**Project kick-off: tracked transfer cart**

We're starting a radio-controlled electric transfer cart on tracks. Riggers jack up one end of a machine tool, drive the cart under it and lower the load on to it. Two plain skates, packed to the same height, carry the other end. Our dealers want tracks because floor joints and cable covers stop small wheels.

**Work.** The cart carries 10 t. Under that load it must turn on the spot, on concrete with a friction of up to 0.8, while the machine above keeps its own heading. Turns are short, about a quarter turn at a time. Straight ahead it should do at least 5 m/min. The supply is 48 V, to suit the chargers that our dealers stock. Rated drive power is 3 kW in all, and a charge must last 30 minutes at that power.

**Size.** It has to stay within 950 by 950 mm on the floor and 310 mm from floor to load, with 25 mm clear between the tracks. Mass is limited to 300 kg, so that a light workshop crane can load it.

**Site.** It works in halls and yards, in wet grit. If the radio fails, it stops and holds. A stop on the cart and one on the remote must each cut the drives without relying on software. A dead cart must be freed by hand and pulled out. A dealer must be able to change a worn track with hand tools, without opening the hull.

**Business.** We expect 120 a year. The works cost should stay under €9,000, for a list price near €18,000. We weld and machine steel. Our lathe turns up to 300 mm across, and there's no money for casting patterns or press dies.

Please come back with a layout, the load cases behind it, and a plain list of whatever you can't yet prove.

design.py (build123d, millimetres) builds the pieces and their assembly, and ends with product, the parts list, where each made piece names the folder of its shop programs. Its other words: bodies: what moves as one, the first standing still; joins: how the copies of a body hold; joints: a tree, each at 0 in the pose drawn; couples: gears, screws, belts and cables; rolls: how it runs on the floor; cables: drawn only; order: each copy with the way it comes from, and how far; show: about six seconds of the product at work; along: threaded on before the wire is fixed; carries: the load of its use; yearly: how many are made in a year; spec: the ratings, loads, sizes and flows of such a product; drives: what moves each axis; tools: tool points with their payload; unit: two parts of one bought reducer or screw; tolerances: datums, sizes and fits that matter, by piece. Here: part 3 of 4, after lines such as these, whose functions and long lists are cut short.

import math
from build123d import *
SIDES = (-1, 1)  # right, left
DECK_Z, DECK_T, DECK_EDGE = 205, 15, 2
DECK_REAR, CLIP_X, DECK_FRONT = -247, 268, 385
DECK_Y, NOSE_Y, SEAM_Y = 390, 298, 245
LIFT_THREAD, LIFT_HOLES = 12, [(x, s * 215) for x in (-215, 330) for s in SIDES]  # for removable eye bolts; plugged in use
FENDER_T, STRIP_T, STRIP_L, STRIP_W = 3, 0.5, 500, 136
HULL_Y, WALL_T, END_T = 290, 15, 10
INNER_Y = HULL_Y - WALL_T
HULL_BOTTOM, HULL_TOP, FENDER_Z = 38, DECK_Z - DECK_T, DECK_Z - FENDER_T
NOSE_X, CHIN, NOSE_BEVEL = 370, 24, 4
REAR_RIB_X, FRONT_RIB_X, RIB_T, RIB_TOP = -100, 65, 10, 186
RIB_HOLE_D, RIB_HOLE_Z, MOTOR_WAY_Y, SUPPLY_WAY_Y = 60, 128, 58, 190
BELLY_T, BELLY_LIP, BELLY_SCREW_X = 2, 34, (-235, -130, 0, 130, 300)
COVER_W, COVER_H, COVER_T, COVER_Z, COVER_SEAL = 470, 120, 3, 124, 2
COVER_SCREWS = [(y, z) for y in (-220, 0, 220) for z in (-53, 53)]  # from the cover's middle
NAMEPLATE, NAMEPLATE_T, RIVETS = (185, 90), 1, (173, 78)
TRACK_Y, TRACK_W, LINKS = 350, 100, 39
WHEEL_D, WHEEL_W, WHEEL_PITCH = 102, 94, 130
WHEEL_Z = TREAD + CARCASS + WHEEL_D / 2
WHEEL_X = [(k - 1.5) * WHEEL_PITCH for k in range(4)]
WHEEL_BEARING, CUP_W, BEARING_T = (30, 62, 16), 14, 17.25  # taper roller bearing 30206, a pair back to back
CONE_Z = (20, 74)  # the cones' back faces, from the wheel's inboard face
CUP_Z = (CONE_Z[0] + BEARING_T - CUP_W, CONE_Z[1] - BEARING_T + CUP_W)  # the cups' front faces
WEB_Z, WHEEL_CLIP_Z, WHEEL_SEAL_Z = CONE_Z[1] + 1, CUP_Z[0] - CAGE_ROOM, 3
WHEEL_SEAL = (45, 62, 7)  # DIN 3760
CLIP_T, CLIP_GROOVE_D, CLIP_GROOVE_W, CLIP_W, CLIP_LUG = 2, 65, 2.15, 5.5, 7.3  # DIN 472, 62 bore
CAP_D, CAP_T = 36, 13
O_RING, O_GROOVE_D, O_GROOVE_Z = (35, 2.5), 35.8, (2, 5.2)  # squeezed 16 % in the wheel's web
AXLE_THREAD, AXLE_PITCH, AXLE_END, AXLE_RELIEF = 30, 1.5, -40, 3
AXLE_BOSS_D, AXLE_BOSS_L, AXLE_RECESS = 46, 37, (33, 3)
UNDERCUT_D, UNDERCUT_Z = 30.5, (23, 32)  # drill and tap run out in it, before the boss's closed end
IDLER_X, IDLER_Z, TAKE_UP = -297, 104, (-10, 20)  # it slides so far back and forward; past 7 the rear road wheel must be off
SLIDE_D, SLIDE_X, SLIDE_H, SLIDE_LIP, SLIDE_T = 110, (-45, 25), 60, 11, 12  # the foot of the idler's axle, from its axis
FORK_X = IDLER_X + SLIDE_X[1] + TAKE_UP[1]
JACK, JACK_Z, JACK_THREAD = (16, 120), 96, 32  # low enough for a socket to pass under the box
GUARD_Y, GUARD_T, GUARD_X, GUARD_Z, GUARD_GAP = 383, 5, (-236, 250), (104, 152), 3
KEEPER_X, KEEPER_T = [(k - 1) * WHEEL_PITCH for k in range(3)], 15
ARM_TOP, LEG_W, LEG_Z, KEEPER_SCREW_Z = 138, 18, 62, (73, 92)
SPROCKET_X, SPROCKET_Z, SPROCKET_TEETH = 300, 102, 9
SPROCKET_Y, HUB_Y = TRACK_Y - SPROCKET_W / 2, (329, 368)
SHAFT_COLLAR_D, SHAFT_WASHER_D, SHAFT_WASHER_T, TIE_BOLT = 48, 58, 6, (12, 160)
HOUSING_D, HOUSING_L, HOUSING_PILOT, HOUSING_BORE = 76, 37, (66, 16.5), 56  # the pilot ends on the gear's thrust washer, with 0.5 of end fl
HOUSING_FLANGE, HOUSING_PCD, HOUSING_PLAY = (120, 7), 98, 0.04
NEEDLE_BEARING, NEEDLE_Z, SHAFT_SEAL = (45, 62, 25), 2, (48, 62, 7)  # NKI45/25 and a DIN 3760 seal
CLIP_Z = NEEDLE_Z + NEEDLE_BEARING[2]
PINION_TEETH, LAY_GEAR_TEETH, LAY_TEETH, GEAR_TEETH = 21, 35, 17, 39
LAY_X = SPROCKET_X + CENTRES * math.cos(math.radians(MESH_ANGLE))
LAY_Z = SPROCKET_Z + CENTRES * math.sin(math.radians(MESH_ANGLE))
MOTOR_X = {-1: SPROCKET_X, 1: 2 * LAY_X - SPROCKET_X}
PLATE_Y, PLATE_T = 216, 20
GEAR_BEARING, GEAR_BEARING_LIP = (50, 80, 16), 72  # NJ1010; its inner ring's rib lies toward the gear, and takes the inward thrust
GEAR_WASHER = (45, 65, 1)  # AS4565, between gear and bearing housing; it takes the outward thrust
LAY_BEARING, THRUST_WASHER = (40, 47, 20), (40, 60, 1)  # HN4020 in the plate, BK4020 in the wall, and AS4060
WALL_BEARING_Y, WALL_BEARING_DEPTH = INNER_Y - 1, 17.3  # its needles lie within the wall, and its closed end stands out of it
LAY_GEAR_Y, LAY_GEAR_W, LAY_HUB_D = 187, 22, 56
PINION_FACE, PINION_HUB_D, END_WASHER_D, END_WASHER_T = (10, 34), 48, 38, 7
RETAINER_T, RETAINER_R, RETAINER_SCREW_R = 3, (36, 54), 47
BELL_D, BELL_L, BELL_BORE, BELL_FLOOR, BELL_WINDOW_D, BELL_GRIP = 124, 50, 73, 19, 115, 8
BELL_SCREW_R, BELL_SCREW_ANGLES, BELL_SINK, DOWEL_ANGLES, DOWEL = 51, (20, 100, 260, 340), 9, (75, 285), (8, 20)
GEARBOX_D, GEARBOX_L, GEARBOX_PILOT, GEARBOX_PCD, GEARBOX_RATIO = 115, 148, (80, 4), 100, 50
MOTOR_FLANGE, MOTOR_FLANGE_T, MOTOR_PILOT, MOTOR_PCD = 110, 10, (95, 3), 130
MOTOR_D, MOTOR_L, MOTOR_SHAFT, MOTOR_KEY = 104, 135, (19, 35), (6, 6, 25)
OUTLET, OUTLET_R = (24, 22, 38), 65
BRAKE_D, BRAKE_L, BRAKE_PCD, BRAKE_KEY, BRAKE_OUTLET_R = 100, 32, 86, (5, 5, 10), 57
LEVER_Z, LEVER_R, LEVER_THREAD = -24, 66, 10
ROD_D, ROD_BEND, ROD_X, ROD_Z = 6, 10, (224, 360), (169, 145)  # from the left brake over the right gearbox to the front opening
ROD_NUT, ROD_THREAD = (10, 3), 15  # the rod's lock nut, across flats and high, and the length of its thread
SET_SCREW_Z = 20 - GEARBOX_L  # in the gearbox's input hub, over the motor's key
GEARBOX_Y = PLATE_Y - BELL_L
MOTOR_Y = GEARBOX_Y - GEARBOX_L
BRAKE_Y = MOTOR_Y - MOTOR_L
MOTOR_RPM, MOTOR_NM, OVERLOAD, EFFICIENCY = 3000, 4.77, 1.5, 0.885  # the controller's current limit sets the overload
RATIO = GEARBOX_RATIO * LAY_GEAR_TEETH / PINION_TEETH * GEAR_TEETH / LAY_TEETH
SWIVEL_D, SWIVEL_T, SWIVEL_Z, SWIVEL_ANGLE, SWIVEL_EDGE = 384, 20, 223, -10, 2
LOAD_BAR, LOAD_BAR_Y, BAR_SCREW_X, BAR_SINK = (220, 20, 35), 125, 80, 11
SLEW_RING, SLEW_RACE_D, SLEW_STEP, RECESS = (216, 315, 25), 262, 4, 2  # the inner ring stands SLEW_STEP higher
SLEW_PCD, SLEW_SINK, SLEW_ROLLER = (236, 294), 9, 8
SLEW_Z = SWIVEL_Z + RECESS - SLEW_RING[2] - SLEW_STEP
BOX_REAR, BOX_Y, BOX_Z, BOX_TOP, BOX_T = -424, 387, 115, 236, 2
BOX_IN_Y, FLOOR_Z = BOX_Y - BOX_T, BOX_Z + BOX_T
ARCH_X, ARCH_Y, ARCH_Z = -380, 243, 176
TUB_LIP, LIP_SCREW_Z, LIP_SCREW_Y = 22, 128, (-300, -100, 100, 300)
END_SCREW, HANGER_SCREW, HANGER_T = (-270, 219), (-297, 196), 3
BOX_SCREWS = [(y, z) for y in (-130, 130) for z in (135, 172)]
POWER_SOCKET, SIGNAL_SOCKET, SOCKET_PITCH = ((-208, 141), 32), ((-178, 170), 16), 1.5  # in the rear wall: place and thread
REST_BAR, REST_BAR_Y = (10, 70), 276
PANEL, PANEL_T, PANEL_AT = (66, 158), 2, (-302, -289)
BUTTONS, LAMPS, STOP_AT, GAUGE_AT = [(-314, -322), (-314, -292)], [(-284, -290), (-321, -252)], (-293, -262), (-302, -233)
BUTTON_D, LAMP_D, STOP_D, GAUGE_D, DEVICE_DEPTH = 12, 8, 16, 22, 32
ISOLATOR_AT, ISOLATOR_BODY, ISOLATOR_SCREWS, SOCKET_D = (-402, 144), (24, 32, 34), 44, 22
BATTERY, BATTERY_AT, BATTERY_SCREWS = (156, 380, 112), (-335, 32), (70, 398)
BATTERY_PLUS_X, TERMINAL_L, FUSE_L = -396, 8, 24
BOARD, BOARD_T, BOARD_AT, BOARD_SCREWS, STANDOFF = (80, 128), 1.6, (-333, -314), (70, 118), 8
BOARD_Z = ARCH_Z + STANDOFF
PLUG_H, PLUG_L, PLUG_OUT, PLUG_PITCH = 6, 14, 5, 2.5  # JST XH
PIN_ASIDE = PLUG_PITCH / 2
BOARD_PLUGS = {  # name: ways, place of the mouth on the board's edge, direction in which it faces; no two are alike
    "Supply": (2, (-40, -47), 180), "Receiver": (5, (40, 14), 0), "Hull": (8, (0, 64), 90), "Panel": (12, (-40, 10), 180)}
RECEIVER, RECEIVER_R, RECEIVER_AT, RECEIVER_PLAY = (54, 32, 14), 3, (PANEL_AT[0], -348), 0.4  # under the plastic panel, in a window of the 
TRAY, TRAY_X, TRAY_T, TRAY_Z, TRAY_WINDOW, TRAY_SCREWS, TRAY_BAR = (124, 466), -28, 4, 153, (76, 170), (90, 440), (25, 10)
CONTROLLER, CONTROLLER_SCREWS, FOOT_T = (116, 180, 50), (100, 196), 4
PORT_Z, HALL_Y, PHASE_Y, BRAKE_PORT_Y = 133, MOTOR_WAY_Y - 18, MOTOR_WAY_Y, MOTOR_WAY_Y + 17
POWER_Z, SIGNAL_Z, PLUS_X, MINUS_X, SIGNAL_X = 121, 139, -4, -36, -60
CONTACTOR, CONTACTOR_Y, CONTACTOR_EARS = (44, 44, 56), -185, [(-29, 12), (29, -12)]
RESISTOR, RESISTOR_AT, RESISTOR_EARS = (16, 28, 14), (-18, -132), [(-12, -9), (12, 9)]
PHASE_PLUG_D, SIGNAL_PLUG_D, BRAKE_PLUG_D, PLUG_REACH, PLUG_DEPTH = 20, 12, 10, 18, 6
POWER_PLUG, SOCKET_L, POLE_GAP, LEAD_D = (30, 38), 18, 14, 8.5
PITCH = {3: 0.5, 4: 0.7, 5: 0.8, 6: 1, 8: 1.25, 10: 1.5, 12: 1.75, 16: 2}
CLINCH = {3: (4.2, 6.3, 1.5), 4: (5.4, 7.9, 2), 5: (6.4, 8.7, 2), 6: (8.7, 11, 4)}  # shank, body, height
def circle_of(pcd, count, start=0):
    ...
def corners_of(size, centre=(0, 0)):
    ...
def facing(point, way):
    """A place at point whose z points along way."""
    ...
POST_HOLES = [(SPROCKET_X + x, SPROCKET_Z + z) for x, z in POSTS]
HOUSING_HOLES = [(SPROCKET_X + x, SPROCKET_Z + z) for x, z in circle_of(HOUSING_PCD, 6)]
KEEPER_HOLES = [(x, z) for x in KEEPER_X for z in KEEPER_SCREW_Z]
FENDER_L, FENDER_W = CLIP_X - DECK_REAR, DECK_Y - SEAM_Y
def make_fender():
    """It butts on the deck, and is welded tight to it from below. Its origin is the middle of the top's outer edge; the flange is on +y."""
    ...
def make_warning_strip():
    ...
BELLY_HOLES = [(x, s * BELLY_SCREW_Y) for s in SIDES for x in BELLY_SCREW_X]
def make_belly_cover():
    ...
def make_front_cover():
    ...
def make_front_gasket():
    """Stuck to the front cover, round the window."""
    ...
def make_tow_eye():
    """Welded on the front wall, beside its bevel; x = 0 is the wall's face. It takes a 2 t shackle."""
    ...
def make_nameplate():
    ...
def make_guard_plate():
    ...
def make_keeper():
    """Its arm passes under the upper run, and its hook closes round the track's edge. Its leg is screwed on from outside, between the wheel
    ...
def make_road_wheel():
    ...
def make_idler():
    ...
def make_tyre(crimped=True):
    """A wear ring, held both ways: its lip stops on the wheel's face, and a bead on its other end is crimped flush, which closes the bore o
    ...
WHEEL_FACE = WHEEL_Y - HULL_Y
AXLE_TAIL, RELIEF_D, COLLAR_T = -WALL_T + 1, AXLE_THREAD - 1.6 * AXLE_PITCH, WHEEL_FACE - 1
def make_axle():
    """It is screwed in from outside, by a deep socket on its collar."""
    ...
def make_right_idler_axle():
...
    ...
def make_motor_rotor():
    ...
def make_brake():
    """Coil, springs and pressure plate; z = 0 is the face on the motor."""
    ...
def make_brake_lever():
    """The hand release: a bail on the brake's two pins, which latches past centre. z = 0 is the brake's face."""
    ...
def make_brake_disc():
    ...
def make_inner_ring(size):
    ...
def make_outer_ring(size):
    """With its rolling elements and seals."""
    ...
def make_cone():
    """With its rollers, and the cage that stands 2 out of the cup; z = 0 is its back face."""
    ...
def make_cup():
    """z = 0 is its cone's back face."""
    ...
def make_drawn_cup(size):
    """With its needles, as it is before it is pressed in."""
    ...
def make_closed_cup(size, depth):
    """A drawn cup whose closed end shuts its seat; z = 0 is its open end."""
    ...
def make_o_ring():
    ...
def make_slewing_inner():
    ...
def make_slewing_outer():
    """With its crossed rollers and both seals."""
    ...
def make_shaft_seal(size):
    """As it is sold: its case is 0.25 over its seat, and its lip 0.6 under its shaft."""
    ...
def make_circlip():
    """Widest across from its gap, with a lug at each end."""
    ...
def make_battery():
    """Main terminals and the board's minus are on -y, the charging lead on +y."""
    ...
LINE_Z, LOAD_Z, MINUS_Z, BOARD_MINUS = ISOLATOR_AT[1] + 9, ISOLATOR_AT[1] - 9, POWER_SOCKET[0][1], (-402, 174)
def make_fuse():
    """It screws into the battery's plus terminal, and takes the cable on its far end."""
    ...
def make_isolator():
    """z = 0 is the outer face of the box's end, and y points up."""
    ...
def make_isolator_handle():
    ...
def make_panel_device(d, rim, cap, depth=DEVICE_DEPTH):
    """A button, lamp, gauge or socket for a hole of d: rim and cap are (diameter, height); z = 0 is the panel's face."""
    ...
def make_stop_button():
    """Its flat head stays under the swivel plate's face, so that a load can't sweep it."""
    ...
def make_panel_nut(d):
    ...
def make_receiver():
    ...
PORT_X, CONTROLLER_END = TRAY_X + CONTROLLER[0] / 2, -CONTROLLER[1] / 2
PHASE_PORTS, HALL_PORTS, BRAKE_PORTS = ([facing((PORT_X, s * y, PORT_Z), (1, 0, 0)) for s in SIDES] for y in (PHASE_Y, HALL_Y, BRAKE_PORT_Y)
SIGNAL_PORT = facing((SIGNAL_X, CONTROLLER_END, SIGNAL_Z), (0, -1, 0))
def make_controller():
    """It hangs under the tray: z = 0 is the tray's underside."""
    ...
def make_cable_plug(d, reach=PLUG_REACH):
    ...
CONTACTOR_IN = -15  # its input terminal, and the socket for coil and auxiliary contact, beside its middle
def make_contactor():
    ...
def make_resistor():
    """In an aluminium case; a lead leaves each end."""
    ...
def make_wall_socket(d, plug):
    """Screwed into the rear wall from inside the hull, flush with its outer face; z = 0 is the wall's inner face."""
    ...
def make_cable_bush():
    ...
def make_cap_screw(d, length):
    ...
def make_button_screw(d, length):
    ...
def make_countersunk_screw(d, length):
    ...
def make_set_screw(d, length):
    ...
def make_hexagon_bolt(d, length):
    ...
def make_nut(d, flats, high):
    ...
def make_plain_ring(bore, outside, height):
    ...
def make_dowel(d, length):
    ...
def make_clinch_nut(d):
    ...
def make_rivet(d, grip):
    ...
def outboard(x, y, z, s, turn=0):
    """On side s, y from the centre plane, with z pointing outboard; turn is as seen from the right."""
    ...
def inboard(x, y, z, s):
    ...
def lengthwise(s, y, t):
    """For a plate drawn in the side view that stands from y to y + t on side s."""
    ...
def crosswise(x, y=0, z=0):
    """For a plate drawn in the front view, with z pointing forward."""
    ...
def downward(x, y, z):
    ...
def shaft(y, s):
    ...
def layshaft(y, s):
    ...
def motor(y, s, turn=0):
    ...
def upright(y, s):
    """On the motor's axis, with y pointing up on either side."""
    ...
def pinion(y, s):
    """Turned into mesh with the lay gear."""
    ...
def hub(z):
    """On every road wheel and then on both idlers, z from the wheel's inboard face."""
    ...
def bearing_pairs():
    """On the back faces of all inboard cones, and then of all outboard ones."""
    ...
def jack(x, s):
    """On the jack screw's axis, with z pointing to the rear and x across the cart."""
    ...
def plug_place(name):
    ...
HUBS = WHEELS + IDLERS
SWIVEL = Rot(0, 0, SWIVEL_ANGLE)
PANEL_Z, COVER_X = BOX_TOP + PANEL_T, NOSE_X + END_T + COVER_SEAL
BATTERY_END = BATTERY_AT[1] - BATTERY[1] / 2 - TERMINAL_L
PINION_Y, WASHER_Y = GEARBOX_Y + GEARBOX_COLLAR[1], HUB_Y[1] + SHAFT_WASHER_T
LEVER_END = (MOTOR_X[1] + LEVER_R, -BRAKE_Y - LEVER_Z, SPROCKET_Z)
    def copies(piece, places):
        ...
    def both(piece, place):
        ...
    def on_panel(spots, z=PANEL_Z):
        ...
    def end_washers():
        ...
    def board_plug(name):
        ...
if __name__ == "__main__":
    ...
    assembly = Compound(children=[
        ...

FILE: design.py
        *both(make_fender(), lambda s: Pos(DECK_REAR + FENDER_L / 2, s * DECK_Y, DECK_Z) * Rot(0, 0, 90 - 90 * s)),  # Fender
        *both(make_hanger(), lambda s: lengthwise(s, BOX_Y, HANGER_T)),  # Hanger
        *both(make_warning_strip(), lambda s: Pos(CLIP_X - 3 - STRIP_L / 2, s * (SEAM_Y + 3 + STRIP_W / 2), DECK_Z)),  # Warning strip
        *copies(make_set_screw(LIFT_THREAD, 12), [Pos(x, y, DECK_Z - 1) for x, y in LIFT_HOLES]),  # Lift plug
        *both(make_tow_eye(), lambda s: Pos(NOSE_X + END_T, 0, COVER_Z) * lengthwise(s, INNER_Y - NOSE_BEVEL, WALL_T)),  # Tow eye
        Pos(0, 0, HULL_BOTTOM - BELLY_T) * make_belly_cover(),  # Belly cover-1
        *copies(make_button_screw(6, 10), [downward(x, y, HULL_BOTTOM - BELLY_T) for x, y in BELLY_HOLES]),  # Belly screw
        crosswise(COVER_X, 0, COVER_Z) * make_front_cover(),  # Front cover-1
        crosswise(NOSE_X + END_T, 0, COVER_Z) * make_front_gasket(),  # Front gasket-1
        crosswise(COVER_X + COVER_T, 0, COVER_Z) * make_nameplate(),  # Nameplate-1
        *copies(make_rivet(3, COVER_T + NAMEPLATE_T), [crosswise(COVER_X + COVER_T + NAMEPLATE_T, *p) for p in corners_of(RIVETS, (0, COVER_Z))]),  # Rivet
        *copies(make_button_screw(8, 16), [crosswise(COVER_X + COVER_T, y, COVER_Z + z) for y, z in COVER_SCREWS]),  # Cover screw

        *copies(make_axle(), hub(-WHEEL_FACE)[:8]),  # Axle
        outboard(IDLER_X, HULL_Y, IDLER_Z, -1) * make_right_idler_axle(),  # Right idler axle-1
        outboard(IDLER_X, HULL_Y, IDLER_Z, 1) * make_left_idler_axle(),  # Left idler axle-1
        *both(make_set_screw(*JACK), lambda s: jack(FORK_X - JACK[1], s)),  # Jack screw
        *both(make_nut(JACK[0], 24, 14.8), lambda s: jack(IDLER_X + SLIDE_X[0], s)),  # Jack nut
        *copies(make_road_wheel(), hub(0)[:8]),  # Road wheel
        *copies(make_tyre(), hub(0)[:8] + [place * Rot(180, 0, 0) for place in hub(WHEEL_W)[:8]]),  # Tyre
        *copies(make_idler(), hub(0)[8:]),  # Idler
        *copies(make_cone(), bearing_pairs()),  # Wheel bearing inner
        *copies(make_cup(), bearing_pairs()),  # Wheel bearing outer
        *copies(make_inner_spacer(), hub(CONE_Z[0] + WHEEL_BEARING[2])),  # Inner spacer
        *copies(make_outer_spacer(), hub(CUP_Z[0] + CUP_W)),  # Outer spacer
        *copies(make_abutment_ring(), hub(WHEEL_CLIP_Z)),  # Abutment ring
        *copies(make_circlip(), hub(WHEEL_CLIP_Z - CLIP_T) + [shaft(HULL_Y + CLIP_Z, s) for s in SIDES]),  # Circlip
        *copies(make_shaft_seal(WHEEL_SEAL), hub(WHEEL_SEAL_Z)),  # Wheel seal
        *copies(make_hub_cap(), hub(CONE_Z[1])),  # Hub cap
        *copies(make_o_ring(), hub(CONE_Z[1] + sum(O_GROOVE_Z) / 2)),  # Cap seal
        *copies(make_hexagon_bolt(10, 25), hub(CONE_Z[1] + CAP_T)),  # Hub bolt
        *both(make_track(), lambda s: Plane.XZ.offset(-s * TRACK_Y).location),  # Track
        *both(make_guard_plate(), lambda s: lengthwise(s, GUARD_Y, GUARD_T)),  # Guard plate
        *copies(make_keeper(), [Plane(origin=(x - s * KEEPER_T / 2, 0, 0), x_dir=(0, s, 0), z_dir=(s, 0, 0)).location for s in SIDES for x in KEEPER_X]),  # Keeper
        *copies(make_cap_screw(8, 30), [outboard(x, HULL_Y + LEG_W, z, s) for s in SIDES for x, z in KEEPER_HOLES]),  # Keeper screw

        *both(make_sprocket(), lambda s: shaft(SPROCKET_Y, s)),  # Sprocket
        *both(make_drive_shaft(), lambda s: shaft(HULL_Y, s)),  # Drive shaft
        *both(make_shaft_washer(), lambda s: shaft(HUB_Y[1], s)),  # Shaft washer
        *both(make_hexagon_bolt(*TIE_BOLT), lambda s: shaft(WASHER_Y, s)),  # Shaft bolt
        *both(make_shaft_nut(), lambda s: shaft(PLATE_Y, s)),  # Shaft nut
        *both(make_bearing_housing(), lambda s: outboard(SPROCKET_X, HULL_Y, SPROCKET_Z, s)),  # Bearing housing
        *copies(make_countersunk_screw(8, 20), [outboard(x, HULL_Y + HOUSING_FLANGE[1], z, s) for s in SIDES for x, z in HOUSING_HOLES]),  # Housing screw
        *both(make_inner_ring(NEEDLE_BEARING), lambda s: shaft(HULL_Y + NEEDLE_Z, s)),  # Needle bearing inner
        *both(make_outer_ring(NEEDLE_BEARING), lambda s: shaft(HULL_Y + NEEDLE_Z, s)),  # Needle bearing outer
        *both(make_shaft_seal(SHAFT_SEAL), lambda s: shaft(HULL_Y + HOUSING_L - SHAFT_SEAL[2], s)),  # Shaft seal
        *both(make_gear(), lambda s: shaft(PLATE_Y, s)),  # Gear
        *both(make_inner_ring(GEAR_BEARING), lambda s: shaft(PLATE_Y, s)),  # Gear bearing inner
        *both(make_outer_ring(GEAR_BEARING), lambda s: shaft(PLATE_Y, s)),  # Gear bearing outer
        *both(make_plain_ring(GEAR_WASHER[0] + 0.1, *GEAR_WASHER[1:]), lambda s: shaft(HULL_Y - HOUSING_PILOT[1] - GEAR_WASHER[2], s)),  # Gear thrust washer
        outboard(SPROCKET_X, PLATE_Y, SPROCKET_Z, -1) * make_right_drive_plate(),  # Right drive plate-1
        outboard(SPROCKET_X, PLATE_Y, SPROCKET_Z, 1) * make_left_drive_plate(),  # Left drive plate-1
        Pos(SPROCKET_X, 0, SPROCKET_Z) * lengthwise(1, PLATE_Y - RETAINER_T, RETAINER_T) * make_bearing_retainer(),  # Bearing retainer-1
        *copies(make_cap_screw(5, 12), [inboard(SPROCKET_X + x, PLATE_Y - RETAINER_T, SPROCKET_Z + z, 1) for x, z in RETAINER_HOLES]),  # Retainer screw

        *copies(make_post(), [outboard(x, PLATE_Y + PLATE_T, z, s) for s in SIDES for x, z in POST_HOLES]),  # Post
        *copies(make_hexagon_bolt(12, 70), [outboard(x, HULL_Y, z, s) for s in SIDES for x, z in POST_HOLES]),  # Post bolt
        *both(make_axle_post(), lambda s: outboard(WHEEL_X[-1], PLATE_Y + PLATE_T, WHEEL_Z, s)),  # Axle post
        *both(make_layshaft(), lambda s: layshaft(PLATE_Y, s)),  # Layshaft
        *both(make_drawn_cup(LAY_BEARING), lambda s: layshaft(PLATE_Y, s)),  # Plate bearing
        *both(make_closed_cup(LAY_BEARING, WALL_BEARING_DEPTH), lambda s: layshaft(WALL_BEARING_Y, s)),  # Wall bearing
        *copies(make_plain_ring(THRUST_WASHER[0] + 0.1, *THRUST_WASHER[1:]), [layshaft(y, s) for y in (PLATE_Y + PLATE_T, PLATE_Y - THRUST_WASHER[2]) for s in SIDES]),  # Thrust washer
        *both(make_lay_gear(), lambda s: layshaft(LAY_GEAR_Y, s)),  # Lay gear
        *both(make_pinion(), lambda s: pinion(PINION_Y, s)),  # Pinion
        *copies(make_pinion_washer(), end_washers()),  # Pinion washer
        *copies(make_countersunk_screw(8, 20), [place * Pos(0, 0, END_WASHER_T) for place in end_washers()]),  # Pinion screw
        *both(make_gearbox_bell(), lambda s: upright(GEARBOX_Y, s)),  # Gearbox bell
        *copies(make_dowel(*DOWEL), [upright(PLATE_Y - DOWEL[1] / 2, s) * Pos(at) for s in SIDES for at in DOWEL_HOLES]),  # Bell dowel
        *copies(make_cap_screw(8, 25), [upright(PLATE_Y + PLATE_T - BELL_SINK, s) * Pos(at) for s in SIDES for at in BELL_HOLES]),  # Bell screw
        *both(make_gearbox_housing(), lambda s: upright(GEARBOX_Y, s)),  # Gearbox housing
        *both(make_gearbox_output(), lambda s: pinion(GEARBOX_Y, s)),  # Gearbox output
        *both(make_gearbox_input(), lambda s: upright(GEARBOX_Y, s)),  # Gearbox input
        *copies(make_cap_screw(10, 25), [upright(GEARBOX_Y + BELL_GRIP, s) * Pos(at) for s in SIDES for at in GEARBOX_HOLES]),  # Gearbox screw
        *both(make_motor_case(), lambda s: upright(MOTOR_Y, s)),  # Motor case
        *both(make_motor_stator(), lambda s: upright(MOTOR_Y, s)),  # Motor stator
        *both(make_hall_board(), lambda s: upright(MOTOR_Y, s)),  # Hall board
        *both(make_motor_rotor(), lambda s: upright(MOTOR_Y, s)),  # Motor rotor
        *copies(make_cap_screw(8, 20), [motor(MOTOR_Y, s) * downward(x, y, -MOTOR_FLANGE_T) for s in SIDES for x, y in circle_of(MOTOR_PCD, 4, 45)]),  # Motor screw
        *both(make_set_screw(5, 5), lambda s: upright(GEARBOX_Y, s) * facing((MOTOR_SHAFT[0] / 2 + 2.5 + 5, 0, SET_SCREW_Z), (1, 0, 0))),  # Set screw
        *both(make_brake(), lambda s: motor(BRAKE_Y, s)),  # Brake
        *both(make_brake_disc(), lambda s: upright(BRAKE_Y, s)),  # Brake disc
        *both(make_brake_lever(), lambda s: motor(BRAKE_Y, s)),  # Brake lever
        *copies(make_button_screw(4, 40), [motor(BRAKE_Y, s) * downward(x, y, -BRAKE_L) for s in SIDES for x, y in BRAKE_HOLES]),  # Brake screw
        outboard(*LEVER_END, -1) * make_release_rod(),  # Release rod-1
        outboard(*LEVER_END, -1) * Rot(0, 90, 0) * make_nut(ROD_D, *ROD_NUT),  # Rod nut-1

        Pos(0, 0, SLEW_Z) * make_slewing_outer(),  # Slewing ring outer-1
        SWIVEL * Pos(0, 0, SLEW_Z + SLEW_STEP) * make_slewing_inner(),  # Slewing ring inner-1
        *copies(make_cap_screw(8, 30), [Pos(x, y, SLEW_Z + SLEW_RING[2] - SLEW_SINK) for x, y in OUTER_RING_HOLES]),  # Ring screw
        *copies(make_cap_screw(8, 25), [SWIVEL * downward(x, y, SLEW_Z + SLEW_STEP + SLEW_SINK) for x, y in INNER_RING_HOLES]),  # Plate screw
        SWIVEL * Pos(0, 0, SWIVEL_Z) * make_swivel_plate(),  # Swivel plate-1
        *both(make_load_bar(), lambda s: SWIVEL * Pos(0, s * LOAD_BAR_Y, SWIVEL_Z + SWIVEL_T)),  # Load bar
        *copies(make_cap_screw(10, 25), [SWIVEL * downward(x, y, SWIVEL_Z + BAR_SINK) for x, y in BAR_HOLES]),  # Bar screw

        Pos(0, 0, TRAY_Z) * make_tray(),  # Tray-1
        *copies(make_cap_screw(6, 12), [downward(x, y, TRAY_Z) for x, y in TRAY_HOLES]),  # Tray screw
        Pos(0, 0, TRAY_Z) * make_controller(),  # Controller-1
        Pos(PLUS_X, CONTACTOR_Y, TRAY_Z) * make_contactor(),  # Contactor-1
        Pos(*RESISTOR_AT, TRAY_Z) * make_resistor(),  # Precharge resistor-1
        *copies(make_cap_screw(4, 8), [downward(x, y, TRAY_Z - FOOT_T) for x, y in TRAY_TAPS]),  # Unit screw
        *copies(make_cable_plug(PHASE_PLUG_D), PHASE_PORTS),  # Phase plug
        *copies(make_cable_plug(SIGNAL_PLUG_D), HALL_PORTS),  # Hall plug
        *copies(make_cable_plug(BRAKE_PLUG_D), BRAKE_PORTS),  # Brake plug
        *copies(make_cable_plug(SIGNAL_PLUG_D), [SIGNAL_PORT, facing((DECK_REAR, *SIGNAL_SOCKET[0]), (-1, 0, 0))]),  # Signal plug
        *copies(make_cable_bush(), [crosswise(FRONT_RIB_X + RIB_T / 2, s * MOTOR_WAY_Y, RIB_HOLE_Z) for s in SIDES] + [facing((REAR_RIB_X - RIB_T / 2, -SUPPLY_WAY_Y, RIB_HOLE_Z), (-1, 0, 0))]),  # Cable bush
        crosswise(DECK_REAR + END_T, *POWER_SOCKET[0]) * make_wall_socket(POWER_SOCKET[1], POWER_PLUG[0]),  # Power socket-1
        crosswise(DECK_REAR + END_T, *SIGNAL_SOCKET[0]) * make_wall_socket(SIGNAL_SOCKET[1], SIGNAL_PLUG_D),  # Signal socket-1
        facing((DECK_REAR, *POWER_SOCKET[0]), (-1, 0, 0)) * make_cable_plug(*POWER_PLUG),  # Power plug-1

        Location() * make_box_tub(),  # Box tub-1
        Pos(0, -ARCH_MID_Y, 0) * make_board_shelf(),  # Board shelf-1
        Pos(0, ARCH_MID_Y, 0) * make_arch(),  # Arch-1
        *both(make_arch_cheek(), lambda s: lengthwise(s, ARCH_Y, BOX_T)),  # Arch cheek
        lengthwise(-1, BOX_IN_Y, BOX_T) * make_right_box_end(),  # Right box end-1
        lengthwise(1, BOX_IN_Y, BOX_T) * make_left_box_end(),  # Left box end-1
        *both(make_rest_bar(), lambda s: outboard(DECK_REAR + REST_BAR[0] / 2, REST_BAR_Y, DECK_Z + REST_BAR[0] / 2, s)),  # Rest bar
        *copies(make_button_screw(8, 12), [facing((DECK_REAR - BOX_T, y, z), (-1, 0, 0)) for y, z in BOX_SCREWS]),  # Box screw
        *both(make_clinch_nut(5), lambda s: inboard(HANGER_SCREW[0], BOX_IN_Y, HANGER_SCREW[1], s)),  # Hanger nut
        *both(make_button_screw(5, 8), lambda s: outboard(HANGER_SCREW[0], BOX_Y + HANGER_T, HANGER_SCREW[1], s)),  # Hanger screw
        Location() * make_box_lid(),  # Box lid-1
        *copies(make_clinch_nut(4), [crosswise(LIP_X + BOX_T, y, LIP_SCREW_Z) for y in LIP_SCREW_Y] + [inboard(END_SCREW[0], BOX_IN_Y - BOX_T, END_SCREW[1], s) for s in SIDES]),  # Lid nut
        *copies(make_button_screw(4, 8), [facing((BOX_REAR, y, LIP_SCREW_Z), (-1, 0, 0)) for y in LIP_SCREW_Y] + [outboard(END_SCREW[0], BOX_Y, END_SCREW[1], s) for s in SIDES]),  # Lid screw
        Pos(*BATTERY_AT, FLOOR_Z) * make_battery(),  # Battery-1
        *copies(make_clinch_nut(6), [downward(x, y, BOX_Z) for x, y in BATTERY_HOLES]),  # Battery nut
        *copies(make_cap_screw(6, 10), [Pos(x, y, FLOOR_Z + 3) for x, y in BATTERY_HOLES]),  # Battery screw
        outboard(BATTERY_PLUS_X, -BATTERY_END, LINE_Z, -1) * make_fuse(),  # Main fuse-1
        outboard(ISOLATOR_AT[0], BOX_Y, ISOLATOR_AT[1], -1) * make_isolator(),  # Isolator-1
        outboard(ISOLATOR_AT[0], BOX_Y, ISOLATOR_AT[1], -1) * make_isolator_handle(),  # Isolator handle-1
        *copies(make_clinch_nut(3), [inboard(x, BOX_IN_Y, z, -1) for x, z in ISOLATOR_HOLES]),  # Isolator nut
        *copies(make_button_screw(3, 8), [outboard(x, BOX_Y + 3, z, -1) for x, z in ISOLATOR_HOLES]),  # Isolator screw
        outboard(ISOLATOR_AT[0], BOX_Y, ISOLATOR_AT[1], 1) * make_panel_device(SOCKET_D, (28, 2), (24, 8)),  # Charging socket-1
        outboard(ISOLATOR_AT[0], BOX_IN_Y, ISOLATOR_AT[1], 1) * make_panel_nut(SOCKET_D),  # Socket nut-1
        Pos(*BOARD_AT, BOARD_Z) * make_control_board(),  # Control board-1
        *copies(make_plain_ring(3, CLINCH[3][0], STANDOFF), [Pos(x, y, ARCH_Z) for x, y in BOARD_HOLES]),  # Standoff
        *copies(make_button_screw(3, 8), [Pos(x, y, BOARD_Z + BOARD_T) for x, y in BOARD_HOLES]),  # Board screw
        board_plug("Supply"),  # Supply plug-1
        board_plug("Receiver"),  # Receiver plug-1
        board_plug("Hull"),  # Hull plug-1
        board_plug("Panel"),  # Panel plug-1
        Pos(*RECEIVER_AT, BOX_TOP - RECEIVER[2]) * make_receiver(),  # Receiver-1
        Pos(*PANEL_AT, BOX_TOP) * make_panel(),  # Panel-1
        *copies(make_panel_device(BUTTON_D, (15, 1.5), (10, 2.5)), on_panel(BUTTONS)),  # Push button
        *copies(make_panel_nut(BUTTON_D), on_panel(BUTTONS, BOX_TOP - BOX_T)),  # Button nut
        *copies(make_panel_device(LAMP_D, (11, 1.5), (6, 2.5)), on_panel(LAMPS)),  # Lamp
        *copies(make_panel_nut(LAMP_D), on_panel(LAMPS, BOX_TOP - BOX_T)),  # Lamp nut
        Pos(*STOP_AT, PANEL_Z) * make_stop_button(),  # Stop button-1
        Pos(*STOP_AT, BOX_TOP - BOX_T) * make_panel_nut(STOP_D),  # Stop button nut-1
        Pos(*GAUGE_AT, PANEL_Z) * make_panel_device(GAUGE_D, (26, 1.5), (21, 2)),  # Charge gauge-1
        Pos(*GAUGE_AT, BOX_TOP - BOX_T) * make_panel_nut(GAUGE_D),  # Gauge nut-1
    ])


# ---------------------------------------------------------------- product

def names(piece, *numbers):
    return [f"{piece}-{n}" for n in numbers]


def every(piece, count):
    return names(piece, *range(1, count + 1))


def share(piece, count, n):
    """The copies on side n (1 right, 2 left) of a piece that has count a side."""
    return names(piece, *range((n - 1) * count + 1, n * count + 1))


def made(material, finish, *pieces, **more):
    return {name: {"folder": name.lower().replace(" ", "_"), "material": material, "finish": finish, **more} for name in pieces}


def bought(what, finish, material, grams, **more):
    return {"bought": what, "finish": finish, "material": material, "grams": grams, **more}


def thread(d, start, end, male=False, pitch=None):
    return {"male": male, "d": d, "pitch": pitch or PITCH[d], "from": start, "to": end}


def panel_pair(device, nut, what, finish, d, grams):
    """A panel device with the nut that comes with it."""
    return {device: bought(what, finish, "PA6", grams, threads=[thread(d, (0, 0, 0), (0, 0, -14), True, 1)]),
            nut: bought(what, "nickel", "brass", round(0.18 * d, 1), threads=[thread(d, (0, 0, 0), (0, 0, -3), False, 1)])}


def put(copies, way, travel):
    return {"put": copies, "from": way, "travel": travel}


def led(copies, *path):
    return {"put": copies, "path": path}


def cable(d, finish, *corners, bend=3):
    """Straight runs between the corners, joined by bends of that many diameters' radius."""
    spots = [Vector(p) for p in corners]
    ways = [(b - a).normalized() for a, b in zip(spots, spots[1:])]
    through = [(spots[0], ways[0])]
    for spot, a, b in zip(spots[1:], ways, ways[1:]):
        lead = bend * d * math.tan(math.radians(a.get_angle(b) / 2))
        through += [(spot - a * lead, a), (spot + b * lead, b)]
    through.append((spots[-1], ways[-1]))
    kept = [through[0]] + [b for a, b in zip(through, through[1:]) if (b[0] - a[0]).length > 0.5]
    return {"d": d, "finish": finish, "through": [["frame", [round(v, 1) for v in p], [round(v, 3) for v in w]] for p, w in kept]}


def plug_mouth(name, aside=0):
    return tuple((plug_place(name) * Pos(PLUG_OUT, aside, PLUG_H / 2)).position)


def panel_leads(pair, at, d, clear_y=None):
    """Two wires from a panel device, past its neighbours at clear_y, in a service loop to that pair of pins of the panel's plug."""
    def wire(aside, finish):
        x, y, z = plug_mouth("Panel", 2 * PLUG_PITCH * (pair - 3.5) - aside)
        high, back, way_y = z + 24, BOX_REAR + 10, (clear_y or at[1]) + aside
        jog = [(at[0] - d / 2 - 5, at[1] + aside, high), (at[0] - d / 2 - 20, way_y, high)] if clear_y else []
        return cable(1.5, finish, (at[0] - (d - 1) / 2, at[1] + aside, high), *jog, (-338, way_y, high), (-400, y, high), (back, y, high), (back, y, z), (x, y, z))

    return [wire(PIN_ASIDE, "red plastic"), wire(-PIN_ASIDE, "black plastic")]


def receiver_lead():
    """From the board to the lid, in a service loop along the box's front wall."""
    (x, y, z), front, turn, high = plug_mouth("Receiver"), DECK_REAR - 10, GAUGE_AT[1], BOX_TOP - RECEIVER[2] + 4
    return cable(4, "grey plastic", (x, y, z), (front, y, z), (front, turn, z), (front, turn, high), (front, RECEIVER_AT[1], high), (RECEIVER_AT[0] + RECEIVER[0] / 2, RECEIVER_AT[1], high))


def motor_leads(s):
    """Each motor lies across the centre plane from its track. The right one's leads pass over the left gearbox."""
    x, high = MOTOR_X[s], SPROCKET_Z + OUTLET_R
    port = lambda y: (PORT_X + PLUG_REACH, -s * y, PORT_Z)
    down = lambda y: [(MOTOR_X[1] - 22, -s * y, high), (FRONT_RIB_X - 3, -s * y, PORT_Z), port(y)]
    beside = x - BRAKE_OUTLET_R - 2
    brake = [(beside, -s * BRAKE_PORT_Y, high), *down(BRAKE_PORT_Y)] if s < 0 else [(beside, -s * BRAKE_PORT_Y, PORT_Z), port(BRAKE_PORT_Y)]
    return [*[cable(d, finish, (x - OUTLET[0] / 2, -s * y, high), *down(y)) for d, finish, y in ((12, "orange plastic", PHASE_Y), (5, "grey plastic", HALL_Y))],
            cable(5, "black plastic", (beside, s * (BRAKE_Y - 2), SPROCKET_Z), (beside, s * (BRAKE_Y + 17), SPROCKET_Z), *brake)]


def from_socket(socket, aside, y, z):
    """From the back of a socket in the rear wall, and on to just behind the bush in the rear rib, at y, z."""
    (at_y, at_z), _ = socket
    back = DECK_REAR + END_T + SOCKET_L
    return [(back, at_y + aside, at_z), (back + 25, at_y + aside, at_z), (REAR_RIB_X - 25, y, z)]


RED, BLACK, STEEL, BRIGHT = "#d81e28 paint", "black paint", "blackened steel", "stainless steel"
S355, S235, C45, CRMO, INOX = "structural steel S355", "mild steel S235", "steel C45", "alloy steel 42CrMo4", "stainless steel 304"
GEARBOX = "planetary gearbox 50:1, size 115 reinforced, 330 N m, 10 kN radial, splined shaft DIN 5480"
MOTOR = "brushless DC motor 48 V 1500 W 3000 rpm, 110 flange, with Hall sensors"
BRAKE = "spring-applied brake 48 V 16 W 4 N m with latching hand release"
SLEWING = "crossed roller slewing bearing 216 x 315 x 29, sealed, 300 kN, 20 kN m"
ISOLATOR = "battery isolator 60 V 125 A"
UP, DOWN, FRONT, BACK = (0, 0, 1), (0, 0, -1), (1, 0, 0), (-1, 0, 0)
SIDE_NAMES = {1: "right", 2: "left"}
HUB_NAMES = [f"{side} wheel {k}" for side in SIDE_NAMES.values() for k in (1, 2, 3, 4)] + [f"{side} idler" for side in SIDE_NAMES.values()]
HUB_WHEELS = every("Road wheel", 8) + every("Idler", 2)
NUMBERED_SIDES = list(zip(SIDE_NAMES, SIDES))
WALLS, PLATES, IDLER_AXLES, BOX_ENDS = ({n: f"{side.title()} {piece}-1" for n, side in SIDE_NAMES.items()} for piece in ("side wall", "drive plate", "idler axle", "box end"))
ARCHES = {1: "Board shelf-1", 2: "Arch-1"}
RIBS, BOARD_PLUG_COPIES = ["Rear rib-1", "Front rib-1"], [f"{name} plug-1" for name in BOARD_PLUGS]
MOTOR_PLUGS = every("Phase plug", 2) + every("Hall plug", 2) + every("Brake plug", 2)
DRIVE_NM = round(MOTOR_NM * RATIO * EFFICIENCY)
PAYLOAD_KG, PIVOT_NM = 10000, 940  # turning on the spot under the payload takes PIVOT_NM at each sprocket, at a floor friction of 0.8


def axle_thread(low, high, male=False):
    return [thread(AXLE_THREAD, (0, 0, low), (0, 0, high), male, AXLE_PITCH)]


def wall_socket(what, socket, grams):
    return bought(what, "nickel", "brass", grams, threads=[thread(socket[1], (0, 0, 0), (0, 0, -END_T), True, SOCKET_PITCH)])


def wall_steps(n):
    """A side wall with its axle bosses welded on."""
    name = f"{SIDE_NAMES[n]} wall"
    return [{"group": name, "steps": [{"put": [WALLS[n]]}, put(share("Axle boss", 3, n), (0, -SIDES[n - 1], 0), 10)]}, put(["@" + name], DOWN, 170)]


def wheel_group(k):
    """Wheel k with its bearings; its tyres are pressed on and crimped first."""
    out, back = (0, HUBS[k - 1][2], 0), (0, -HUBS[k - 1][2], 0)
    tyres = [put([f"Tyre-{k}"], back, 40), put([f"Tyre-{k + 8}"], out, 40)] if k <= 8 else []
    bearing = lambda n: put([f"Wheel bearing outer-{n}", f"Wheel bearing inner-{n}"], back, 80)
    return {"group": HUB_NAMES[k - 1], "steps": [{"put": [HUB_WHEELS[k - 1]]}, *tyres, bearing(k + 10), put([f"Outer spacer-{k}", f"Inner spacer-{k}"], back, 65), bearing(k),
                                                 put([f"Abutment ring-{k}"], back, 30), put([f"Circlip-{k}"], back, 25), put([f"Wheel seal-{k}"], back, 15)]}


def drive_steps(n, s):
    out, back, side = (0, s, 0), (0, -s, 0), SIDE_NAMES[n]
    one = lambda *pieces: [f"{piece}-{n}" for piece in pieces]
    left = lambda *steps: steps if s > 0 else ()
    return [
        put(one("Wall bearing"), out, 25),
        {"group": f"{side} gear motor", "steps": [
            {"put": one("Gearbox housing", "Gearbox output", "Gearbox input")}, put(one("Gearbox bell"), out, 45), put(share("Gearbox screw", 4, n), out, 75),
            put(one("Pinion"), out, 45), put(one("Pinion washer"), out, 20), put(one("Pinion screw"), out, 30),
            put(one("Motor case", "Motor stator", "Hall board", "Motor rotor"), back, 40), put(share("Motor screw", 4, n), back, 165), put(one("Set screw"), (-s, 0, 0), 60),
            put(one("Brake", "Brake disc", "Brake lever"), back, 25), put(share("Brake screw", 3, n), back, 50),
            *left({"group": "release rod", "steps": [{"put": ["Release rod-1"]}, put(["Rod nut-1"], BACK, 20)]}, put(["@release rod"], FRONT, 20))]},
        # The roller bearing comes apart: its inner ring is pressed on the gear on the bench, and slides into the rollers once the bell's screws are tight.
        {"group": f"{side} gear", "steps": [{"put": one("Gear")}, put(one("Gear bearing inner"), back, 25), put(one("Shaft nut"), back, 25)]},
        {"group": f"{side} drive", "steps": [
            {"put": [PLATES[n]]}, put(share("Post", 4, n) + one("Axle post"), out, 20), put(one("Plate bearing"), out, 65), put(one("Gear bearing outer"), back, 25),
            *left(put(["Bearing retainer-1"], back, 20), put(every("Retainer screw", 3), back, 20)),
            put(one("Thrust washer"), out, 50), put(one("Layshaft"), out, 95), put([f"Thrust washer-{n + 2}"], back, 35), put(one("Lay gear"), back, 35),
            put([f"Pinion washer-{n + 2}"], back, 20), put([f"Pinion screw-{n + 2}"], back, 30), put(share("Bell dowel", 2, n), back, 50),
            put([f"@{side} gear motor"], back, 50), put(share("Bell screw", 4, n), out, 80), put([f"@{side} gear"], out, 70)]},
        led([f"@{side} drive"], (0, -18 * s, 0), (0, 0, -200)), put(share("Post bolt", 4, n), out, 80),
        {"group": f"{side} shaft", "steps": [
            {"put": one("Bearing housing")}, put(one("Needle bearing outer", "Needle bearing inner"), out, 45), put([f"Circlip-{10 + n}"], out, 20),
            put(one("Shaft seal"), out, 15), put(one("Drive shaft"), out, 120), put(one("Gear thrust washer"), back, 50)]},
        put([f"@{side} shaft"], out, 90), put(share("Housing screw", 6, n), out, 100)]


def track_steps(n, s):
    out, side = (0, s, 0), SIDE_NAMES[n]
    hubs = [*range(4 * n - 3, 4 * n + 1), 8 + n]
    return [
        put(share("Axle", 4, n), out, 55),  # 600 N m, with a deep socket
        {"group": f"{side} tensioner", "steps": [{"put": [IDLER_AXLES[n]]}, put([f"Jack screw-{n}"], BACK, 100), put([f"Jack nut-{n}"], BACK, 35)]},
        put([f"@{side} tensioner"], BACK, 115),
        # Wheels and sprocket stand loose in the slack, endless belt, and slide on to their axles with it: no lug has to pass over a rim.
        *[wheel_group(k) for k in hubs],
        {"group": f"{side} track", "steps": [{"put": [f"Sprocket-{n}"]}, *[put(["@" + HUB_NAMES[k - 1]], out, 100) for k in hubs], {"put": [f"Track-{n}"], "in_place": "wound"}]},
        put([f"@{side} track"], out, 110),
        *[step for k in hubs for step in ({"group": f"cap {k}", "steps": [{"put": [f"Hub cap-{k}"]}, {"put": [f"Cap seal-{k}"], "in_place": "opened"}]}, put([f"@cap {k}"], out, 25))],
        put(names("Hub bolt", *hubs), out, 35), put([f"Shaft washer-{n}"], out, 35), put([f"Shaft bolt-{n}"], out, 190),
        {"group": f"{side} guard", "steps": [{"put": [f"Guard plate-{n}"]}, put(share("Keeper", 3, n), out, 110)]},
        put([f"@{side} guard"], out, 120), put(share("Keeper screw", 6, n), out, 135)]


LINE_X, (PLUS_Y, MINUS_Y) = ISOLATOR_AT[0], (POWER_SOCKET[0][0] + s * POLE_GAP / 2 for s in SIDES)
ISOLATOR_END, POWER_END, STUD_Y = ISOLATOR_BODY[2] + TERMINAL_L - BOX_Y, DECK_REAR - POWER_PLUG[1], CONTROLLER_END - 2 * TERMINAL_L
CONTACTOR_END = (PLUS_X - CONTACTOR[0] / 2 - TERMINAL_L, CONTACTOR_Y + CONTACTOR_IN)
RETURN_Y, PLUG_Z = 2 * -SUPPLY_WAY_Y - CONTACTOR_END[1], plug_mouth("Supply")[2]
SUPPLY_PLUS, SUPPLY_MINUS = (plug_mouth("Supply", s * PIN_ASIDE) for s in SIDES)  # pins 1 and 2
FEED_X, FEED_Y, FEED_Z = BOX_REAR + 8, SUPPLY_PLUS[1], 171
RESISTOR_Z, BYPASS_X = TRAY_Z - 8, CONTACTOR_END[0] + 5


def resistor_end(s):
    """Out of one end of the precharge resistor."""
    return [(RESISTOR_AT[0], RESISTOR_AT[1] + s * (RESISTOR[1] / 2 + lead), RESISTOR_Z) for lead in (0, 8)]


product = {
    "name": "Tracked electric transfer cart",
    "yearly": 120,
    "pieces": {
        **made(S355, RED, "Deck", "Fender", "Guard plate", "Keeper", "Tow eye"),
        **made(S355, BLACK, "Right side wall", "Left side wall", "Rear rib", "Front rib", "Rear wall", "Front wall", "Stringer", "Tail sill", "Tray bar", "Swivel boss", "Swivel plate", "Load bar"),
        **made(S355, BLACK, "Axle boss", threads=axle_thread(AXLE_RECESS[1], UNDERCUT_Z[0])),
        **made(S235, BLACK, "Front cover"),
        **made("aluminium 5052-H32", BLACK, "Belly cover"),
        **made(S235, "zinc steel", "Tray", "Bearing retainer", "Release rod"),
        **made(S355, STEEL, "Right drive plate", "Left drive plate"),
        **made(C45, RED, "Road wheel"),
        **made(C45, STEEL, "Tyre", set=True),
        **made(C45, STEEL, "Idler", "Hub cap", "Sprocket", "Shaft washer", "Shaft nut", "Pinion washer", "Bearing housing", "Post", "Inner spacer", "Outer spacer", "Abutment ring"),
        **made(C45, STEEL, "Axle post", threads=axle_thread(*AXLE_POST_THREAD)),
        **made(CRMO, STEEL, "Axle", threads=axle_thread(AXLE_END, AXLE_TAIL - AXLE_RELIEF, True)),
        **made(CRMO, STEEL, "Right idler axle", "Left idler axle", "Drive shaft"),
        **made("case-hardening steel 16MnCr5", "steel", "Gear", "Layshaft", "Lay gear", "Pinion"),
        **made("aluminium 6061-T6", "aluminium", "Gearbox bell"),
        **made(INOX, BRIGHT, "Box tub", "Box lid", "Arch", "Board shelf", "Arch cheek", "Right box end", "Left box end", "Hanger", "Rest bar", "Nameplate"),
        **made("PET", "#f5d90a plastic", "Warning strip"),
        **made("acrylic", "black plastic", "Panel"),
        **made("FR4", "green plastic", "Control board"),
        "Track": bought("rubber track 100 x 40 x 39, endless, with steel cords and forged steel cross bars", "black rubber", "rubber NR", 3900),
        "Wheel bearing inner": bought("taper roller bearing 30206", "steel", "steel", 150),
        "Wheel bearing outer": bought("taper roller bearing 30206", "steel", "steel", 80),
        "Plate bearing": bought("full-complement drawn cup needle bearing HN4020", "steel", "steel", 67),
        "Wall bearing": bought("closed-end drawn cup needle bearing BK4020", "steel", "steel", 62),
        "Thrust washer": bought("axial bearing washer AS4060", "steel", "steel", 12),
        "Cap seal": {"bought": "ORING 35x2.5"},
        "Needle bearing inner": bought("needle roller bearing NKI45/25", "steel", "steel", 75),
        "Needle bearing outer": bought("needle roller bearing NKI45/25", "steel", "steel", 150),
        "Gear bearing inner": bought("cylindrical roller bearing NJ1010", "steel", "steel", 95),
        "Gear bearing outer": bought("cylindrical roller bearing NJ1010", "steel", "steel", 175),
        "Gear thrust washer": bought("axial bearing washer AS4565", "steel", "steel", 13),
        "Slewing ring outer": bought(SLEWING, STEEL, "steel", 4300),
        "Slewing ring inner": bought(SLEWING, STEEL, "steel", 3100),
        "Wheel seal": bought("radial shaft seal 45 x 62 x 7 DIN 3760", "black rubber", "rubber NBR", 18),
        "Shaft seal": bought("radial shaft seal 48 x 62 x 7 DIN 3760", "black rubber", "rubber NBR", 16),
        "Front gasket": bought("closed-cell foam rubber gasket 2 mm, self-adhesive, cut to drawing", "black rubber", "rubber NBR", 10),
        "Circlip": bought("circlip DIN 472 62 x 2", STEEL, "spring steel", 11, flexible=True),
        "Gearbox housing": bought(GEARBOX, "dark grey paint", "steel", 4900, threads=[
            *[thread(10, (x, y, 0), (x, y, -20)) for x, y in GEARBOX_HOLES],
            *[thread(8, (x, y, -GEARBOX_L), (x, y, MOTOR_FLANGE_T - GEARBOX_L)) for x, y in circle_of(MOTOR_PCD, 4, 45)]]),
        "Gearbox output": bought(GEARBOX, "steel", "steel", 2800, threads=[thread(8, (0, 0, OUTPUT_END), (0, 0, OUTPUT_END - 19))]),
        "Gearbox input": bought(GEARBOX, "steel", "steel", 280, threads=[thread(5, (18, 0, SET_SCREW_Z), (12.5, 0, SET_SCREW_Z))]),
        "Motor case": bought(MOTOR, "aluminium", "aluminium", 1100, threads=[thread(4, (x, y, -MOTOR_L), (x, y, 8 - MOTOR_L)) for x, y in TAIL_HOLES]),
        "Motor stator": bought(MOTOR, "copper", "steel", 2800),
        "Hall board": bought(MOTOR, "green plastic", "FR4", 10),
        "Motor rotor": bought(MOTOR, "steel", "steel", 1600),
        "Brake": bought(BRAKE, "zinc steel", "steel", 1100),
        "Brake disc": bought(BRAKE, "dark grey plastic", "steel", 100),
        "Brake lever": bought(BRAKE, "zinc steel", "steel", 60, threads=[thread(ROD_D, (LEVER_R, 0, LEVER_Z), (LEVER_R - LEVER_THREAD - 2, 0, LEVER_Z))]),
        "Battery": bought("lithium battery pack 48 V 60 Ah, 13 cells, with 120 A BMS protection and thermistor", "#2456a6 plastic", "steel", 14000,
                          threads=[thread(8, *[(BATTERY_PLUS_X - BATTERY_AT[0], BATTERY_END - BATTERY_AT[1] + y, LINE_Z - FLOOR_Z) for y in (0, 12)])]),
        "Main fuse": bought("terminal fuse 58 V 125 A", "white plastic", "PBT-GF30", 40, threads=[thread(8, (0, 0, 0), (0, 0, -10), True)]),
        "Isolator": bought(ISOLATOR, "black plastic", "PBT-GF30", 90),
        "Isolator handle": bought(ISOLATOR, "#d81e28 plastic", "PA6", 5),
        "Controller": bought("dual-channel brushless motor controller 48 V, 2 x 60 A, with brake outputs and enable input", "aluminium", "aluminium", 1500),
        "Contactor": bought("DC contactor 48 V 150 A with auxiliary contact, coil 12 V 5 W", "black plastic", "PBT-GF30", 300),
        "Precharge resistor": bought("resistor 470 ohm 25 W in aluminium case", "aluminium", "aluminium", 15),
        "Receiver": bought("radio receiver 2.4 GHz 5 V with built-in aerial and stop relay", "black plastic", "ABS", 30),
        "Phase plug": bought("keyed 3-pole power plug 60 A", "black plastic", "PA6", 25),
        "Hall plug": bought("keyed 5-pole push-pull plug, size 12", "black plastic", "PA6", 10),
        "Brake plug": bought("keyed 2-pole push-pull plug 2 A, size 10", "black plastic", "PA6", 8),
        "Signal plug": bought("keyed 8-pole push-pull plug, size 12", "black plastic", "PA6", 10),
        "Power plug": bought("keyed 2-pole power plug 125 A", "black plastic", "PA6", 70),

        "Signal socket": wall_socket("keyed 8-pole panel socket M16 x 1.5 with leads", SIGNAL_SOCKET, 25),
        "Power socket": wall_socket("keyed 2-pole panel socket 125 A, M32 x 1.5, with leads", POWER_SOCKET, 110),
        **{f"{name} plug": bought(f"JST XH {ways}-way side-entry socket and plug", "white plastic", "PA6", round(0.3 * ways + 0.4, 1)) for name, (ways, _, _) in BOARD_PLUGS.items()},
        "Cable bush": bought("snap bushing 60 for a 10 wall", "black plastic", "PA6", 8),
        **panel_pair("Push button", "Button nut", "push button switch 12 mm 24 V 2 A", "chrome", BUTTON_D, 12),
        **panel_pair("Lamp", "Lamp nut", "LED pilot lamp 8 mm 12 V 15 mA", "white plastic", LAMP_D, 5),
        **panel_pair("Stop button", "Stop button nut", "latching emergency stop switch 16 mm 24 V 3 A", "#d81e28 plastic", STOP_D, 20),
        **panel_pair("Charge gauge", "Gauge nut", "battery gauge 22 mm 48 V 0.5 W", "dark grey plastic", GAUGE_D, 15),
        **panel_pair("Charging socket", "Socket nut", "charging socket 22 mm 60 V 20 A with cap", "black plastic", SOCKET_D, 30),
        **{name: {"bought": what} for what, pieces in {
            "ISO4026 M16x120": ["Jack screw"], "ISO4032 M16": ["Jack nut"], "ISO4035 M6": ["Rod nut"], "ISO2338 8x20": ["Bell dowel"],
            "ISO4762 M4x8": ["Unit screw"], "ISO4762 M5x12": ["Retainer screw"], "ISO4762 M6x10": ["Battery screw"], "ISO4762 M6x12": ["Tray screw"],
            "ISO4762 M8x20": ["Motor screw"], "ISO4762 M8x25": ["Bell screw", "Plate screw"], "ISO4762 M8x30": ["Keeper screw", "Ring screw"],
            "ISO4762 M10x25": ["Gearbox screw", "Bar screw"],
            "ISO7380 M3x8": ["Board screw", "Isolator screw"], "ISO7380 M4x8": ["Lid screw"], "ISO7380 M4x40": ["Brake screw"],
            "ISO7380 M5x8": ["Hanger screw"], "ISO7380 M6x10": ["Belly screw"], "ISO7380 M8x12": ["Box screw"], "ISO10642 M8x20": ["Pinion screw", "Housing screw"],
            "CLINCH M3": ["Isolator nut"], "CLINCH M4": ["Lid nut"], "CLINCH M5": ["Hanger nut"], "CLINCH M6": ["Battery nut"],
            "ISO4026 M5x5": ["Set screw"], "ISO4026 M12x12": ["Lift plug"], "STANDOFF M3x8": ["Standoff"], "RIVET 3x4": ["Rivet"]}.items() for name in pieces},
        "Hub bolt": {"bought": "ISO4017 M10x25", "finish": STEEL},
        "Shaft bolt": {"bought": "ISO4017 M12x160", "finish": STEEL},
        "Post bolt": {"bought": "ISO4017 M12x70", "finish": STEEL},
        "Cover screw": {"bought": "ISO7380 M8x16", "finish": BRIGHT},
    },
    # The tracks are drawn on the frame; they circulate round their wheels
    "bodies": {
        "frame": ["Deck-1"],
        "swivel": ["Swivel plate-1", "Slewing ring inner-1", *every("Load bar", 2), *every("Bar screw", 4), *every("Plate screw", 12)],
        **{f"{side} {body}": [f"{piece}-{n}" for piece in pieces] for n, side in SIDE_NAMES.items() for body, pieces in {
            "sprocket": ("Sprocket", "Drive shaft", "Gear", "Needle bearing inner", "Gear bearing inner", "Shaft washer", "Shaft bolt", "Shaft nut"),
            "pinion": ("Pinion", "Gearbox output", "Pinion washer", "Pinion screw"),
            "rotor": ("Motor rotor", "Gearbox input", "Set screw", "Brake disc")}.items()},
        **{f"{side} layshaft": [f"Layshaft-{n}", f"Lay gear-{n}", f"Pinion washer-{n + 2}", f"Pinion screw-{n + 2}"] for n, side in SIDE_NAMES.items()},
        **{name: [HUB_WHEELS[k - 1], *[f"{piece}-{k}" for piece in ("Outer spacer", "Abutment ring", "Circlip", "Wheel seal")], *names("Wheel bearing outer", k, k + 10),
                  *(names("Tyre", k, k + 8) if k <= 8 else [])] for k, name in enumerate(HUB_NAMES, 1)},
    },
    "joins": [
        # Hull and guards: MAG; the seams of deck, fenders and outer walls run unbroken, and shut the hull against grit and water. Box: TIG. Hangers: TIG with 309 filler.
        *[["Deck-1", other, "weld"] for other in ("Swivel boss-1", *RIBS, "Rear wall-1", "Front wall-1", *WALLS.values(), *every("Fender", 2))],
        *[[WALLS[n], other, "weld"] for n in SIDE_NAMES for other in (*RIBS, "Rear wall-1", "Front wall-1", f"Tail sill-{n}", f"Stringer-{n}", f"Fender-{n}", *share("Axle boss", 3, n))],
        *[["Rear wall-1", f"{piece}-{n}", "weld"] for n in SIDE_NAMES for piece in ("Stringer", "Tail sill", "Fender")],
        *[["Rear rib-1", stringer, "weld"] for stringer in every("Stringer", 2)],
        *[["Front rib-1", boss, "weld"] for boss in names("Axle boss", 3, 6)],
        *[["Front wall-1", eye, "weld"] for eye in every("Tow eye", 2)],
        *[[rib, other, "weld"] for rib in RIBS for other in ("Swivel boss-1", "Tray bar-1", "Tray bar-2")],
        *[[f"Fender-{n}", f"{piece}-{n}", how] for n in SIDE_NAMES for piece, how in (("Hanger", "weld"), ("Warning strip", "glue"))],
        *[[f"Guard plate-{n}", keeper, "weld"] for n in SIDE_NAMES for keeper in share("Keeper", 3, n)],
        *[["Box tub-1", other, "weld"] for n in SIDE_NAMES for other in (BOX_ENDS[n], ARCHES[n], f"Arch cheek-{n}", f"Rest bar-{n}")],
        *[[ARCHES[n], other, "weld"] for n in SIDE_NAMES for other in (BOX_ENDS[n], f"Arch cheek-{n}")],
        *[[f"Road wheel-{k}", tyre, "press"] for k in range(1, 9) for tyre in names("Tyre", k, k + 8)],
        *[[wheel, other, "press"] for k, wheel in enumerate(HUB_WHEELS, 1) for other in (*names("Wheel bearing outer", k, k + 10), f"Wheel seal-{k}")],
        *[[seat, f"Circlip-{k}", "snap"] for k, seat in enumerate(HUB_WHEELS + every("Bearing housing", 2), 1)],
        *[[f"{a}-{n}", f"{b}-{n}", "press"] for n in SIDE_NAMES for a, b in (
            ("Bearing housing", "Needle bearing outer"), ("Bearing housing", "Shaft seal"), ("Drive shaft", "Needle bearing inner"),
            ("Gear", "Gear bearing inner"), ("Shaft nut", "Gear bearing inner"))],
        *[[WALLS[n], f"Wall bearing-{n}", "press"] for n in SIDE_NAMES],
        *[[PLATES[n], other, "press"] for n in SIDE_NAMES for other in (f"Gear bearing outer-{n}", f"Plate bearing-{n}", f"Axle post-{n}", *share("Post", 4, n), *share("Bell dowel", 2, n))],
        *[[rib, bush, "snap"] for rib, bush in zip(("Front rib-1", "Front rib-1", "Rear rib-1"), every("Cable bush", 3))],
        # Plugs latch, and pull out by hand
        *[["Controller-1", plug, "press"] for plug in (*MOTOR_PLUGS, "Signal plug-1")], ["Signal socket-1", "Signal plug-2", "press"], ["Power socket-1", "Power plug-1", "press"],
        # Clinch nuts and standoffs are of the hardened kind for stainless sheet.
        *[["Box tub-1", nut, "press"] for nut in every("Lid nut", 4) + every("Battery nut", 4)],
        *[["Box lid-1", nut, "press"] for nut in names("Lid nut", 5, 6)],
        *[[BOX_ENDS[n], f"Hanger nut-{n}", "press"] for n in SIDE_NAMES],
        *[[BOX_ENDS[1], nut, "press"] for nut in every("Isolator nut", 2)],
        *[[ARCHES[1], standoff, "press"] for standoff in every("Standoff", 4)],
        *[["Control board-1", plug, "solder"] for plug in BOARD_PLUG_COPIES],  # only the socket is soldered; its plug pulls out
        ["Box lid-1", "Panel-1", "glue"], ["Panel-1", "Receiver-1", "glue"],  # foam tape
        ["Front cover-1", "Front gasket-1", "glue"],
    ],
    "joints": [
        {"name": "swivel", "type": "hinge", "on": "frame", "moves": "swivel", "at": (0, 0, SLEW_Z), "axis": UP},
        *[{"name": f"{SIDE_NAMES[n]} {part}", "type": "hinge", "on": "frame", "moves": f"{SIDE_NAMES[n]} {part}", "at": (x, s * y, z), "axis": (0, 1, 0)}
          for n, s in NUMBERED_SIDES for part, x, y, z in (("sprocket", SPROCKET_X, TRACK_Y, SPROCKET_Z), ("layshaft", LAY_X, PLATE_Y, LAY_Z),
                                                           ("pinion", MOTOR_X[s], GEARBOX_Y, SPROCKET_Z), ("rotor", MOTOR_X[s], MOTOR_Y, SPROCKET_Z))],
        *[{"name": name, "type": "hinge", "on": "frame", "moves": name, "at": (x, s * TRACK_Y, z), "axis": (0, 1, 0)} for name, (x, z, s) in zip(HUB_NAMES, HUBS)],
    ],
    "couples": [
        *[{"follows": f"{side} layshaft", "drive": f"{side} sprocket", "ratio": -GEAR_TEETH / LAY_TEETH, "between": [f"Layshaft-{n}", f"Gear-{n}"]} for n, side in SIDE_NAMES.items()],
        *[{"follows": f"{side} pinion", "drive": f"{side} layshaft", "ratio": -LAY_GEAR_TEETH / PINION_TEETH, "between": [f"Pinion-{n}", f"Lay gear-{n}"]} for n, side in SIDE_NAMES.items()],
        *[{"follows": f"{side} rotor", "drive": f"{side} pinion", "ratio": GEARBOX_RATIO, "between": [f"Gearbox input-{n}", f"Gearbox output-{n}"], "unit": True} for n, side in SIDE_NAMES.items()],
        *[{"follows": HUB_NAMES[k - 1], "drive": f"{side} sprocket", "between": [f"Sprocket-{n}", f"Tyre-{k}" if k <= 8 else f"Idler-{n}"], "belt": f"Track-{n}"}
          for n, side in SIDE_NAMES.items() for k in (*range(4 * n - 3, 4 * n + 1), 8 + n)],
    ],
    "drives": [{"joint": f"{side} sprocket", "by": [f"Motor stator-{n}", f"Motor rotor-{n}"], "rated": DRIVE_NM, "peak": round(OVERLOAD * DRIVE_NM),
                "speed": round(6 * MOTOR_RPM / RATIO), "brake": True} for n, side in SIDE_NAMES.items()],
    # The road wheels run on the tracks' inner faces, the sprockets drive the cart, and it steers by their difference in speed
    "rolls": {"along": FRONT, "wheels": [[HUB_NAMES[k - 1], f"Tyre-{k}"] for k in range(1, 9)], "driven_by": "right wheel 1"},
    "tools": [{"on": "Swivel plate-1", "at": (0, 0, SWIVEL_Z + SWIVEL_T), "payload_kg": PAYLOAD_KG}],
    # The load lies on the two bars, or on a foot that spans the slewing ring
    "carries": [{"on": ["Swivel plate-1"], "newtons": round(9.81 * PAYLOAD_KG)}],
